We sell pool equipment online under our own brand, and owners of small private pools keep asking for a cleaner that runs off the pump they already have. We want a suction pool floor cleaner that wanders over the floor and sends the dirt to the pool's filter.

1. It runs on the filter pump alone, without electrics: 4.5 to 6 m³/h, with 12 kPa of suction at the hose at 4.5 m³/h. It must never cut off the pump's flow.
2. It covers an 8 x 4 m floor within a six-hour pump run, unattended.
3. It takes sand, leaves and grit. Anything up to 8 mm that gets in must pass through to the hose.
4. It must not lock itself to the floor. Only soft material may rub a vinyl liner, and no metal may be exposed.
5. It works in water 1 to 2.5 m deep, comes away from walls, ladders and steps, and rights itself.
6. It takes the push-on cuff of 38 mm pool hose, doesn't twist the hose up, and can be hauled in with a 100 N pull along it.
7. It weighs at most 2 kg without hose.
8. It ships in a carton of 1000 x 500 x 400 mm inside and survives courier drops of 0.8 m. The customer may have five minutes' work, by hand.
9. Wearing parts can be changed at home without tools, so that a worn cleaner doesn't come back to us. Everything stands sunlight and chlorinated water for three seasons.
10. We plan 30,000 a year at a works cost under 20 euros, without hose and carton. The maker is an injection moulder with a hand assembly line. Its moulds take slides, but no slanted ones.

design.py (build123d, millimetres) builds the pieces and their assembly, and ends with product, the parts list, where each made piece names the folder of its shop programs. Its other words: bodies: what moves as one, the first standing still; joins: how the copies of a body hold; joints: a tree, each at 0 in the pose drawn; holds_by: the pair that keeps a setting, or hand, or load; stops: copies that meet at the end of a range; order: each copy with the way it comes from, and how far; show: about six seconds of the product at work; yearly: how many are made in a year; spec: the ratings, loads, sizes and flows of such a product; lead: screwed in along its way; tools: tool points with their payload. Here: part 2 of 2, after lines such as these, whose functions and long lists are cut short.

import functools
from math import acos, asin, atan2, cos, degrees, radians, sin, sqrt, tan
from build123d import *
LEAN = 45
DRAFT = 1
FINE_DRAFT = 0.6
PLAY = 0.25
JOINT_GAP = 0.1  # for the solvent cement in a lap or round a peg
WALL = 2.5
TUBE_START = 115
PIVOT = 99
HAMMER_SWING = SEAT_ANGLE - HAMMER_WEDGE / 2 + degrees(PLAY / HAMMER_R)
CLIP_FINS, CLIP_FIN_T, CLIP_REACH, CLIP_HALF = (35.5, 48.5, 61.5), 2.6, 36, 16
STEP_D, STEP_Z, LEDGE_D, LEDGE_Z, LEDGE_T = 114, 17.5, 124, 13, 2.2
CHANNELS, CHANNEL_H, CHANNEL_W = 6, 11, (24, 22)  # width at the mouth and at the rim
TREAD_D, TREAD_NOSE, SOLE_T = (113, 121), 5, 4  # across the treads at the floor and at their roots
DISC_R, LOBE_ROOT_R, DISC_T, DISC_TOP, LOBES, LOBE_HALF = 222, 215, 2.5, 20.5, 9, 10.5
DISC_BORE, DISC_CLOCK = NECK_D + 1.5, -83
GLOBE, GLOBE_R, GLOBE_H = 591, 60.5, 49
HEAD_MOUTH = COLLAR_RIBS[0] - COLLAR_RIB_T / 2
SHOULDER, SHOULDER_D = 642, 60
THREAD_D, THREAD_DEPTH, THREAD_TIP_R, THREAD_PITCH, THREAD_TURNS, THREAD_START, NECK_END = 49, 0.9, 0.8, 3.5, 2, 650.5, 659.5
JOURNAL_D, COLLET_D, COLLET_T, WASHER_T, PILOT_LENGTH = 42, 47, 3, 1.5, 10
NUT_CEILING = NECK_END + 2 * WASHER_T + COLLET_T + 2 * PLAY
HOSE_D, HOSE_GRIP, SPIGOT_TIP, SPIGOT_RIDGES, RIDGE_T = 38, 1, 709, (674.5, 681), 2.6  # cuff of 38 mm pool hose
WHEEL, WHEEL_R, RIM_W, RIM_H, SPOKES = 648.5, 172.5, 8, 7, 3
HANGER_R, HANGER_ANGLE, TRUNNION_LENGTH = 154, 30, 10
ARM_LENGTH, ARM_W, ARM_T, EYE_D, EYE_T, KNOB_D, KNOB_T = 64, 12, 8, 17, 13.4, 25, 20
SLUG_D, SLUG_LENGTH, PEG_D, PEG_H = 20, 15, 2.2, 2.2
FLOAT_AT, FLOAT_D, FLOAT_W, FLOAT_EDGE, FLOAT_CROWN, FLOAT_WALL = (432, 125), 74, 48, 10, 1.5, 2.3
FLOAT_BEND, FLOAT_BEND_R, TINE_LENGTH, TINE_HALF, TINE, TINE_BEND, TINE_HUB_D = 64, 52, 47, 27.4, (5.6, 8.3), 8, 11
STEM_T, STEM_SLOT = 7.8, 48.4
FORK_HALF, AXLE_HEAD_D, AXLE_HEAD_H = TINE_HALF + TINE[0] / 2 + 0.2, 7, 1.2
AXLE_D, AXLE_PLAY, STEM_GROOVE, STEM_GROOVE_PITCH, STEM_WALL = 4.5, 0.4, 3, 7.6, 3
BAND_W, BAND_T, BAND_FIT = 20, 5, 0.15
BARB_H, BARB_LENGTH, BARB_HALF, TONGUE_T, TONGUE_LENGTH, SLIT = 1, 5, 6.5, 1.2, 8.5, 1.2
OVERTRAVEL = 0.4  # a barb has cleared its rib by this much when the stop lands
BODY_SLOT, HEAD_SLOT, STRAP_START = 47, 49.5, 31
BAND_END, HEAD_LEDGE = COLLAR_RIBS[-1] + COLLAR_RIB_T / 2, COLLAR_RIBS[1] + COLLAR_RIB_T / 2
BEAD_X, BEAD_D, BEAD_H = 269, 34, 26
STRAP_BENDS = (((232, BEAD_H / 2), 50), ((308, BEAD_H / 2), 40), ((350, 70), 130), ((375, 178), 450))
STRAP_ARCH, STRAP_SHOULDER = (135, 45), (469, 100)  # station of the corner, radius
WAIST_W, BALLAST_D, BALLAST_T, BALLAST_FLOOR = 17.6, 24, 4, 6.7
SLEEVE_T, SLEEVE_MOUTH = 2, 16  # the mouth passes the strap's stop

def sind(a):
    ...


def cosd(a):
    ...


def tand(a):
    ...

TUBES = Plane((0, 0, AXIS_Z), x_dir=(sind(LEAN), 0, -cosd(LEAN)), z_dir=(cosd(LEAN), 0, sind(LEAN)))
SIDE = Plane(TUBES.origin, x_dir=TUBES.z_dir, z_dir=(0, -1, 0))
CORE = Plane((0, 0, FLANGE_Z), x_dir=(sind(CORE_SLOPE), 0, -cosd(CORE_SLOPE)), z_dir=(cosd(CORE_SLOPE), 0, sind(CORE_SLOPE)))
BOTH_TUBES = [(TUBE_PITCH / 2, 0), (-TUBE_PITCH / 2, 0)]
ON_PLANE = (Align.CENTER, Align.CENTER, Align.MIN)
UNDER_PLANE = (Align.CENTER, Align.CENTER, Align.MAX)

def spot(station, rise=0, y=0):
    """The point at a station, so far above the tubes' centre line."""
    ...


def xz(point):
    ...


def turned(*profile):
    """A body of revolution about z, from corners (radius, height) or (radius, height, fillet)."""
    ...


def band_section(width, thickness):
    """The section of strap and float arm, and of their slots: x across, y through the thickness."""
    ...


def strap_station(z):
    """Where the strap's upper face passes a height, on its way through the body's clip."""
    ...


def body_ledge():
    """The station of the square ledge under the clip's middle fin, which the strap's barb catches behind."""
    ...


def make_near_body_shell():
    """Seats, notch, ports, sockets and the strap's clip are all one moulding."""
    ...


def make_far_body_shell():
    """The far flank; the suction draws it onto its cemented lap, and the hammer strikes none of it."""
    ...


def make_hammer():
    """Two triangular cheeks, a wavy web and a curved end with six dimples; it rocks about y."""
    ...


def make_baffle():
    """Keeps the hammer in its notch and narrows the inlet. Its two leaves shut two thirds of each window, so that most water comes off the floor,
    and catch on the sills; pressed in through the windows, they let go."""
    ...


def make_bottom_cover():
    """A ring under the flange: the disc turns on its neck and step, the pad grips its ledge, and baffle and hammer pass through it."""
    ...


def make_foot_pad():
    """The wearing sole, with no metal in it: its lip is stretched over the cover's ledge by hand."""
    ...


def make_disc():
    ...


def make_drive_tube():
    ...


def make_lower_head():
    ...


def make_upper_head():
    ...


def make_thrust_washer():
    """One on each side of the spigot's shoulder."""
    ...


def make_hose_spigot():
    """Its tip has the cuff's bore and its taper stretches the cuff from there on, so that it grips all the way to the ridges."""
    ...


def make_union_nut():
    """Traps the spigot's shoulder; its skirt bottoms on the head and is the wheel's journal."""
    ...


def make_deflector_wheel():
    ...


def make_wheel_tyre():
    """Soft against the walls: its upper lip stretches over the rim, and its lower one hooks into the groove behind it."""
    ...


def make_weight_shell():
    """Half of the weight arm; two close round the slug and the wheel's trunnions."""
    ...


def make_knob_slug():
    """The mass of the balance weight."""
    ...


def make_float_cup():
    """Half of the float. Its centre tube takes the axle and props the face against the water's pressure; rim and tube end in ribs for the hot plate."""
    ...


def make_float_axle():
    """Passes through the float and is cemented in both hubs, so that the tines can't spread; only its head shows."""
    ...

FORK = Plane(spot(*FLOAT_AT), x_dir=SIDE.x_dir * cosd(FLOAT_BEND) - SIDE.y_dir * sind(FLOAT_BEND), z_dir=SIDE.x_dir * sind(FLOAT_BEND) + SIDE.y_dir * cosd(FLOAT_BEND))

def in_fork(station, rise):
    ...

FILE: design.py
def stem_line(start=TINE_LENGTH, station=BAND_END):
    with BuildLine(Plane.XZ) as line:
        FilletPolyline((start, 0), ((FLOAT_AT[1] - STEM_SLOT) / sind(FLOAT_BEND), 0), in_fork(station, STEM_SLOT), radius=FLOAT_BEND_R)
    return line.wire()


def barb(station, face, way, lean=0.0):
    """Corners (station, rise) of a catch on a band's face; it ramps down toward way, and stands toward the tubes."""
    inward = -1 if face > 0 else 1
    root, crest = face - inward * 0.5, face + inward * BARB_H
    return [(station + lean * (root - face), root), (station + lean * (crest - face), crest), (station + way * (1 + abs(lean) * BARB_H), crest), (station + way * BARB_LENGTH, root)]


def slit(station, face, way):
    """Corners of the slit that frees a tongue under a barb: it springs in to pass the clip, and is pressed in to let go."""
    inward = -1 if face > 0 else 1
    back, root = station - way * SLIT, station + way * TONGUE_LENGTH
    above, under, floor = (face + inward * h for h in (2 * BARB_H, -TONGUE_T, -TONGUE_T - SLIT))
    return [(back, above), (station, above), (station, under), (root, under), (root, floor), (back, floor)]


def stem_slit():
    with BuildPart() as part:
        with BuildSketch(Plane.XZ):
            Polygon(*(in_fork(*p) for p in slit(HEAD_LEDGE, STEM_SLOT - STEM_T / 2, 1)), align=None)
        extrude(amount=3 * BAND_W, both=True, taper=-FINE_DRAFT)
    return part.part


@functools.cache
def float_arm_skin():
    path = stem_line()
    start = min((path @ 0, path @ 1), key=lambda p: p.X)
    under, over = STEM_SLOT - STEM_T / 2, STEM_SLOT + STEM_T / 2
    with BuildPart() as part:
        with BuildSketch(Plane(start, x_dir=(0, 1, 0), z_dir=(1, 0, 0))):
            add(band_section(BAND_W, STEM_T))
        sweep(path=path)
        with BuildLine() as fork:
            FilletPolyline((0, -TINE_HALF), (TINE_LENGTH, -TINE_HALF), (TINE_LENGTH, TINE_HALF), (0, TINE_HALF), radius=TINE_BEND)
        with BuildSketch(Plane((0, -TINE_HALF, 0), x_dir=(0, 1, 0), z_dir=(1, 0, 0))):
            Ellipse(TINE[0] / 2, TINE[1] / 2)
        sweep(path=fork.wire())
        # A hub on each tine
        inner = FLOAT_W / 2 + PLAY
        hub = turned((0, inner), (AXLE_D / 2 + 1.2, inner), (TINE_HUB_D / 2, inner + 0.6), (TINE_HUB_D / 2, FORK_HALF, 1.8), (0, FORK_HALF))
        add([hub.rotate(Axis.X, a) for a in (90, -90)])
        # A barb on a tongue behind the collar's middle rib, and a stop before its first
        with BuildSketch(Plane.XZ):
            Polygon(*(in_fork(*p) for p in barb(HEAD_LEDGE - 0.2, under, 1)), align=None)
            Polygon(*(in_fork(s, over + under - t) for s, t in barb(HEAD_MOUTH - OVERTRAVEL, under, -1)), align=None)
        extrude(amount=BARB_HALF, both=True)
    return part.part


def float_arm_cores():
    """The stem is cored out from below."""
    start, top = TINE_LENGTH - 0.4, STEM_T / 2 - STEM_WALL
    narrow, wide = STEM_GROOVE / 2 - 0.1, STEM_GROOVE / 2 - 0.1 + STEM_T * tand(2 * DRAFT)
    with BuildPart() as part:
        with BuildSketch(Plane.YZ.offset(start)):
            with Locations(*((side * STEM_GROOVE_PITCH / 2, top) for side in (1, -1))):
                Polygon((narrow, 0), (-narrow, 0), (-wide, -STEM_T), (wide, -STEM_T), align=None)
        sweep(path=stem_line(start, HEAD_LEDGE - SLIT - 2))
    return part.part


def axle_holes():
    """Through both hubs, with a lead-in."""
    r, inner = (AXLE_D + JOINT_GAP) / 2, FLOAT_W / 2
    hole = turned((0, inner), (r - 0.03, inner), (r + 0.04, FORK_HALF - 0.3), (r + 0.34, FORK_HALF), (0, FORK_HALF))
    return [hole.rotate(Axis.X, a) for a in (90, -90)]


def make_float_arm():
    with BuildPart() as part:
        add(float_arm_skin())
        add(stem_slit(), mode=Mode.SUBTRACT)
        add(float_arm_cores(), mode=Mode.SUBTRACT)
        add(axle_holes(), mode=Mode.SUBTRACT)
    return part.part


# ------------------------------------------------------------------ bumper strap


def along_strap(section):
    """A section swept along the strap's line; its y stays toward the tubes."""
    arch, shoulder = xz(spot(STRAP_ARCH[0], -BODY_SLOT)), xz(spot(STRAP_SHOULDER[0], -HEAD_SLOT))
    start, end = spot(STRAP_START, -BODY_SLOT), spot(BAND_END, -HEAD_SLOT)
    with BuildPart() as part:
        with BuildLine(Plane.XZ) as line:
            FilletPolyline(xz(start), arch, *(p for p, _ in STRAP_BENDS), shoulder, xz(end), radius=[STRAP_ARCH[1], *(r for _, r in STRAP_BENDS), STRAP_SHOULDER[1]])
        with BuildSketch(Plane(start, x_dir=(0, 1, 0), z_dir=TUBES.z_dir)):
            add(section)
        sweep(path=line.wire())
    return part.part


def make_bumper_strap():
    low, high = BAND_T / 2 - BODY_SLOT, BAND_T / 2 - HEAD_SLOT
    under_fin, over_fin = body_ledge(), strap_station(CLIP_FINS[2] + CLIP_FIN_T / 2) + OVERTRAVEL
    with BuildPart() as part:
        add(along_strap(band_section(BAND_W, BAND_T)))
        # A barb on a tongue and a stop at each end
        with BuildSketch(SIDE):
            for catch in ((under_fin + 0.2, low, -1), (over_fin, low, 1, -1), (HEAD_LEDGE - 0.2, high, 1), (HEAD_MOUTH - OVERTRAVEL, high, -1)):
                Polygon(*barb(*catch), align=None)
        extrude(amount=BARB_HALF, both=True, taper=FINE_DRAFT)
        with BuildSketch(SIDE):
            for tongue in ((under_fin, low, -1), (HEAD_LEDGE, high, 1)):
                Polygon(*slit(*tongue), align=None)
        extrude(amount=BAND_W, both=True, taper=-FINE_DRAFT, mode=Mode.SUBTRACT)
        # The waist that locates the bead
        with Locations(*((BEAD_X, side * (WAIST_W + BAND_W) / 2, BEAD_H / 2) for side in (1, -1))):
            Box(2 * sqrt(BEAD_D**2 / 4 - WAIST_W**2 / 4), BAND_W, 2 * BAND_T, mode=Mode.SUBTRACT)
    return part.part


def make_strap_sleeve():
    """Clips over the strap from the front, between bead and head, so that a step meets soft material."""
    bore, skin = 2 * BAND_FIT, 2 * (BAND_FIT + SLEEVE_T)
    with BuildSketch() as section:
        add(band_section(BAND_W + skin, BAND_T + skin))
        add(band_section(BAND_W + bore, BAND_T + bore), mode=Mode.SUBTRACT)
        Rectangle(SLEEVE_MOUTH, BAND_T + skin, align=(Align.CENTER, Align.MIN), mode=Mode.SUBTRACT)
    with BuildPart() as part:
        add(along_strap(section.sketch))
        split(bisect_by=Plane.YZ.offset(BEAD_X + BEAD_D / 2 + 1))
        split(bisect_by=TUBES.offset(HEAD_MOUTH - 1), keep=Keep.BOTTOM)
    return part.part


def make_bead_shell():
    """Half of the bead; two close round the strap's waist and the ballast."""
    seat, floor, peg = BALLAST_D / 2 + 0.15, BALLAST_FLOOR, (BALLAST_D + BEAD_D) / 4
    with BuildPart() as part:
        add(turned((0, 0), (BEAD_D / 2, 0), (BEAD_D / 2 - 0.2, BEAD_H / 2, BEAD_H / 2 - 0.6), (0, BEAD_H / 2)))
        add(turned((0, 0), (seat + 0.1, 0), (seat, floor), (seat - 1, floor), (seat - 2, BEAD_H / 2 - WALL, 3.5), (0, BEAD_H / 2 - WALL)), mode=Mode.SUBTRACT)
        Box(2 * BEAD_D, WAIST_W + 0.1, BAND_T, mode=Mode.SUBTRACT)
        with Locations((0, peg)):
            Cone(PEG_D / 2 - 0.1, PEG_D / 2, PEG_H, align=UNDER_PLANE)
        with Locations((0, -peg)):
            Cone(PEG_D / 2 + JOINT_GAP, PEG_D / 2, PEG_H + 4 * JOINT_GAP, align=ON_PLANE, mode=Mode.SUBTRACT)
    return part.part


def make_ballast():
    """The mass in the bead."""
    with BuildPart() as part:
        Cylinder(BALLAST_D / 2, BALLAST_T)
    return part.part


def along(station, rise=0):
    return TUBES.location * Pos(-rise, 0, station)


FLIP = Rot(180, 0, 0)
HAMMER_PLACE = Location(spot(PIVOT), (0, -LEAN - HAMMER_SWING, 0))
HANGER = Location(spot(WHEEL, -HANGER_R), (0, 180 - LEAN - HANGER_ANGLE, 0)) * Rot(90, 0, 0)
FLOAT_PLACE = Location(spot(*FLOAT_AT), (90, 0, 0))
BEAD_PLACE = Pos(BEAD_X, 0, BEAD_H / 2)

if __name__ == "__main__":
    tube, washer, cup = make_drive_tube(), make_thrust_washer(), make_float_cup()
    shell, bead, ballast = make_weight_shell(), make_bead_shell(), make_ballast()
    assembly = Compound(children=[
        Location() * make_near_body_shell(),  # Near body shell-1
        Location() * make_far_body_shell(),  # Far body shell-1
        HAMMER_PLACE * make_hammer(),  # Hammer-1
        Location() * make_baffle(),  # Baffle-1
        Rot(0, 0, DISC_CLOCK) * make_disc(),  # Disc-1
        Location() * make_bottom_cover(),  # Bottom cover-1
        Location() * make_foot_pad(),  # Foot pad-1
        *[along(TUBE_START, rise) * tube for rise, _ in BOTH_TUBES],  # Drive tube
        along(GLOBE) * make_lower_head(),  # Lower head-1
        along(GLOBE) * make_upper_head(),  # Upper head-1
        along(NECK_END) * washer,  # Thrust washer-1
        along(NECK_END + WASHER_T) * make_hose_spigot(),  # Hose spigot-1
        along(NUT_CEILING - WASHER_T) * washer,  # Thrust washer-2
        along(SHOULDER) * make_union_nut(),  # Union nut-1
        along(WHEEL) * make_deflector_wheel(),  # Deflector wheel-1
        along(WHEEL) * make_wheel_tyre(),  # Wheel tyre-1
        HANGER * shell,  # Weight shell-1
        HANGER * FLIP * shell,  # Weight shell-2
        HANGER * Pos(ARM_LENGTH, 0, 0) * make_knob_slug(),  # Knob slug-1
        FORK.location * make_float_arm(),  # Float arm-1
        FLOAT_PLACE * cup,  # Float cup-1
        FLOAT_PLACE * FLIP * cup,  # Float cup-2
        FLOAT_PLACE * make_float_axle(),  # Float axle-1
        Location() * make_bumper_strap(),  # Bumper strap-1
        Location() * make_strap_sleeve(),  # Strap sleeve-1
        BEAD_PLACE * bead,  # Bead shell-1
        BEAD_PLACE * FLIP * bead,  # Bead shell-2
        *[BEAD_PLACE * Pos(0, 0, side * (BALLAST_FLOOR - BALLAST_T / 2)) * ballast for side in (1, -1)],  # Ballast
    ])

ORANGE, TEAL, PALE_TEAL = "#f07c14 plastic", "#74aebb plastic", "#8ec1c7 plastic"
UP_TUBES, DOWN_CORE = tuple(TUBES.z_dir), tuple(-CORE.z_dir)
ACROSS, BELOW = (0, 1, 0), (0, 0, -1)
SHELLS = ["Near body shell-1", "Far body shell-1"]


def made(name, material, finish):
    return {name: {"folder": name.lower().replace(" ", "_").replace("-", "_"), "material": material, "finish": finish}}


def copies(name, count):
    return [f"{name}-{k + 1}" for k in range(count)]


product = {
    "name": "Twin-tube suction pool cleaner",
    "yearly": 30000,
    # The plastics are grades for sunlight and chlorine, and none runs on its like
    "pieces": {
        **made("Near body shell", "ASA", ORANGE),
        **made("Far body shell", "ASA", ORANGE),
        **made("Hammer", "TPU", PALE_TEAL),
        **made("Baffle", "ASA", "black plastic"),
        **made("Disc", "TPU", PALE_TEAL),
        **made("Bottom cover", "ASA", "black plastic"),
        **made("Foot pad", "TPU", "black plastic"),
        **made("Drive tube", "PVC", PALE_TEAL),
        **made("Lower head", "ASA", ORANGE),
        **made("Upper head", "ASA", ORANGE),
        **made("Thrust washer", "acetal (POM)", "white plastic"),
        **made("Hose spigot", "PP", TEAL),
        **made("Union nut", "HDPE", TEAL),
        **made("Deflector wheel", "PP", ORANGE),
        **made("Wheel tyre", "TPU", "black plastic"),
        **made("Weight shell", "TPU", TEAL),
        **made("Knob slug", "stainless steel 316", "stainless steel"),
        **made("Float arm", "ASA", ORANGE),
        **made("Float cup", "PP", TEAL),
        **made("Float axle", "ASA", ORANGE),
        **made("Bumper strap", "HDPE", ORANGE),
        **made("Strap sleeve", "TPU", "black plastic"),
        **made("Bead shell", "TPU", TEAL),
        **made("Ballast", "stainless steel 316", "stainless steel"),
    },
    "bodies": {
        "frame": SHELLS,
        "disc": ["Disc-1"],
        "hammer": ["Hammer-1"],
        "spigot": ["Hose spigot-1"],
        "wheel": ["Deflector wheel-1", "Wheel tyre-1"],
        "weight": [*copies("Weight shell", 2), "Knob slug-1"],
        "float": copies("Float cup", 2),
    },
    # ASA and PVC are joined with solvent cement, the TPU shells with polyurethane cement, the PP float on a hot plate
    "joins": [
        *([tube, end, "glue"] for tube in copies("Drive tube", 2) for end in (SHELLS[0], "Lower head-1")),
        [*SHELLS, "glue"],
        *(["Bottom cover-1", shell, "glue"] for shell in SHELLS),
        *(["Baffle-1", shell, "snap"] for shell in SHELLS),
        ["Foot pad-1", "Bottom cover-1", "snap"],
        ["Upper head-1", "Lower head-1", "glue"],
        ["Union nut-1", "Upper head-1", "snap"],  # detents against turning, while the thread carries the hose's pull
        ["Float arm-1", "Lower head-1", "snap"],
        ["Float axle-1", "Float arm-1", "glue"],
        ["Float cup-1", "Float cup-2", "weld"],
        ["Bumper strap-1", SHELLS[0], "snap"],
        ["Bumper strap-1", "Lower head-1", "snap"],
        ["Bead shell-1", "Bead shell-2", "glue"],
        ["Weight shell-1", "Weight shell-2", "glue"],
        ["Wheel tyre-1", "Deflector wheel-1", "snap"],
        ["Strap sleeve-1", "Bumper strap-1", "snap"],
    ],
    "joints": [
        {"name": "disc", "type": "hinge", "on": "frame", "moves": "disc", "at": (0, 0, DISC_TOP), "axis": (0, 0, 1)},
        # The hammer has no pin: it lies loose in its notch, and the flow throws it from seat to seat
        {"name": "hammer", "type": "hinge", "on": "frame", "moves": "hammer", "at": spot(PIVOT), "axis": ACROSS, "range": [0, 2 * HAMMER_SWING], "holds_by": "load"},
        {"name": "swivel", "type": "hinge", "on": "frame", "moves": "spigot", "at": spot(NECK_END), "axis": UP_TUBES},
        {"name": "wheel", "type": "hinge", "on": "frame", "moves": "wheel", "at": spot(WHEEL), "axis": UP_TUBES},
        {"name": "weight", "type": "hinge", "on": "wheel", "moves": "weight", "at": spot(WHEEL, -HANGER_R), "axis": ACROSS, "range": [0, 2 * HANGER_ANGLE]},
        {"name": "float", "type": "hinge", "on": "frame", "moves": "float", "at": spot(*FLOAT_AT), "axis": ACROSS},
    ],
    "stops": [
        {"joint": "hammer", "at": 0, "between": ["Hammer-1", SHELLS[0]]},
        {"joint": "hammer", "at": 2 * HAMMER_SWING, "between": ["Hammer-1", SHELLS[0]]},
        {"joint": "weight", "at": 0, "between": ["Weight shell-1", "Deflector wheel-1"]},
        {"joint": "weight", "at": 2 * HANGER_ANGLE, "between": ["Weight shell-1", "Deflector wheel-1"]},
    ],
    "order": [
        {"put": ["Near body shell-1"]},
        {"put": ["Far body shell-1"], "from": ACROSS, "travel": 20},
        # The owner renews the disc by stretching it over the cover's ledge
        {"put": ["Disc-1"], "from": BELOW, "travel": 30},
        {"put": ["Bottom cover-1"], "from": BELOW, "travel": 30},
        # Pad, baffle and hammer come out again by hand
        {"put": ["Hammer-1"], "from": DOWN_CORE, "travel": 140},
        {"put": ["Baffle-1"], "path": [tuple(-CORE.z_dir * 45), (0, 0, -60)]},
        {"put": ["Foot pad-1"], "from": BELOW, "travel": 30},
        {"put": copies("Drive tube", 2), "from": UP_TUBES, "travel": 40},
        {"group": "strap", "steps": [
            {"put": ["Bead shell-2"]},
            {"put": ["Ballast-2"], "from": (0, 0, 1), "travel": 20},
            {"put": ["Bumper strap-1"], "from": (0, 0, 1), "travel": 20},
            {"put": ["Ballast-1"], "from": (0, 0, 1), "travel": 20},
            {"put": ["Bead shell-1"], "from": (0, 0, 1), "travel": 20},
            {"put": ["Strap sleeve-1"], "from": tuple(TUBES.x_dir), "travel": 20},
        ]},
        {"put": ["@strap"], "from": UP_TUBES, "travel": 70},
        {"group": "head", "steps": [
            {"put": ["Lower head-1"]},
            {"put": ["Upper head-1"], "from": UP_TUBES, "travel": 20},
        ]},
        {"put": ["@head"], "from": UP_TUBES, "travel": 50},
        {"group": "wheel", "steps": [
            {"put": ["Deflector wheel-1"]},
            {"put": ["Wheel tyre-1"], "from": tuple(-TUBES.z_dir), "travel": 20},
            {"put": ["Weight shell-2"], "from": ACROSS, "travel": 12},
            {"put": ["Knob slug-1"], "from": (0, -1, 0), "travel": 20},
            {"put": ["Weight shell-1"], "from": (0, -1, 0), "travel": 12},
        ]},
        {"put": ["@wheel"], "from": UP_TUBES, "travel": 40},
        {"put": ["Thrust washer-1"], "from": UP_TUBES, "travel": 20},
        {"put": ["Hose spigot-1"], "from": UP_TUBES, "travel": 30},
        {"put": ["Thrust washer-2"], "from": UP_TUBES, "travel": 60},
        {"put": ["Union nut-1"], "from": UP_TUBES, "travel": 80, "lead": THREAD_PITCH, "at": spot(SHOULDER)},
        {"group": "float", "steps": [{"put": ["Float cup-1"]}, {"put": ["Float cup-2"], "from": ACROSS, "travel": 20}]},
        {"put": ["Float arm-1"], "from": tuple(-TUBES.z_dir), "travel": 40},
        {"put": ["@float"], "from": tuple(-FORK.x_dir), "travel": 60},
        {"put": ["Float axle-1"], "from": (0, -1, 0), "travel": 70},
    ],
    "show": [
        *({"move": {"hammer": 2 * HAMMER_SWING * (beat % 2), "disc": 10 * beat, "swivel": 30 * beat, "wheel": 30 * beat, "float": 30 * beat, "weight": HANGER_ANGLE * (1 - cosd(30 * beat))}, "seconds": 0.5, "steady": True} for beat in range(1, 13)),
    ],
    "tools": [{"on": "Foot pad-1", "at": (0, 0, 0), "payload_kg": 0}],  # the inlet; the dirt passes on to the pool's filter
    "spec": {
        "grams": 1700,
        "loads": [{"on": "Hose spigot-1", "newtons": 100, "way": UP_TUBES}],  # hauled in by its hose, against the disc's drag in the water
        # The 0.12 bar is suction at the hose, at 4.5 m3/h
        "flows": [
            # From the mouth past the hammer on either seat, and from the floor beside the pad through its channels
            *({"of": "water", "bar": 0.12, "in": (0, 0, LEDGE_Z), "out": spot(SPIGOT_TIP - 3), "open": {"hammer": seat}, "bore": 20} for seat in (0, 2 * HAMMER_SWING)),
            {"of": "water", "bar": 0.12, "in": (TREAD_D[0] / 2, 0, CHANNEL_H / 2), "out": spot(SPIGOT_TIP - 3), "bore": 10},
        ],
    },
}
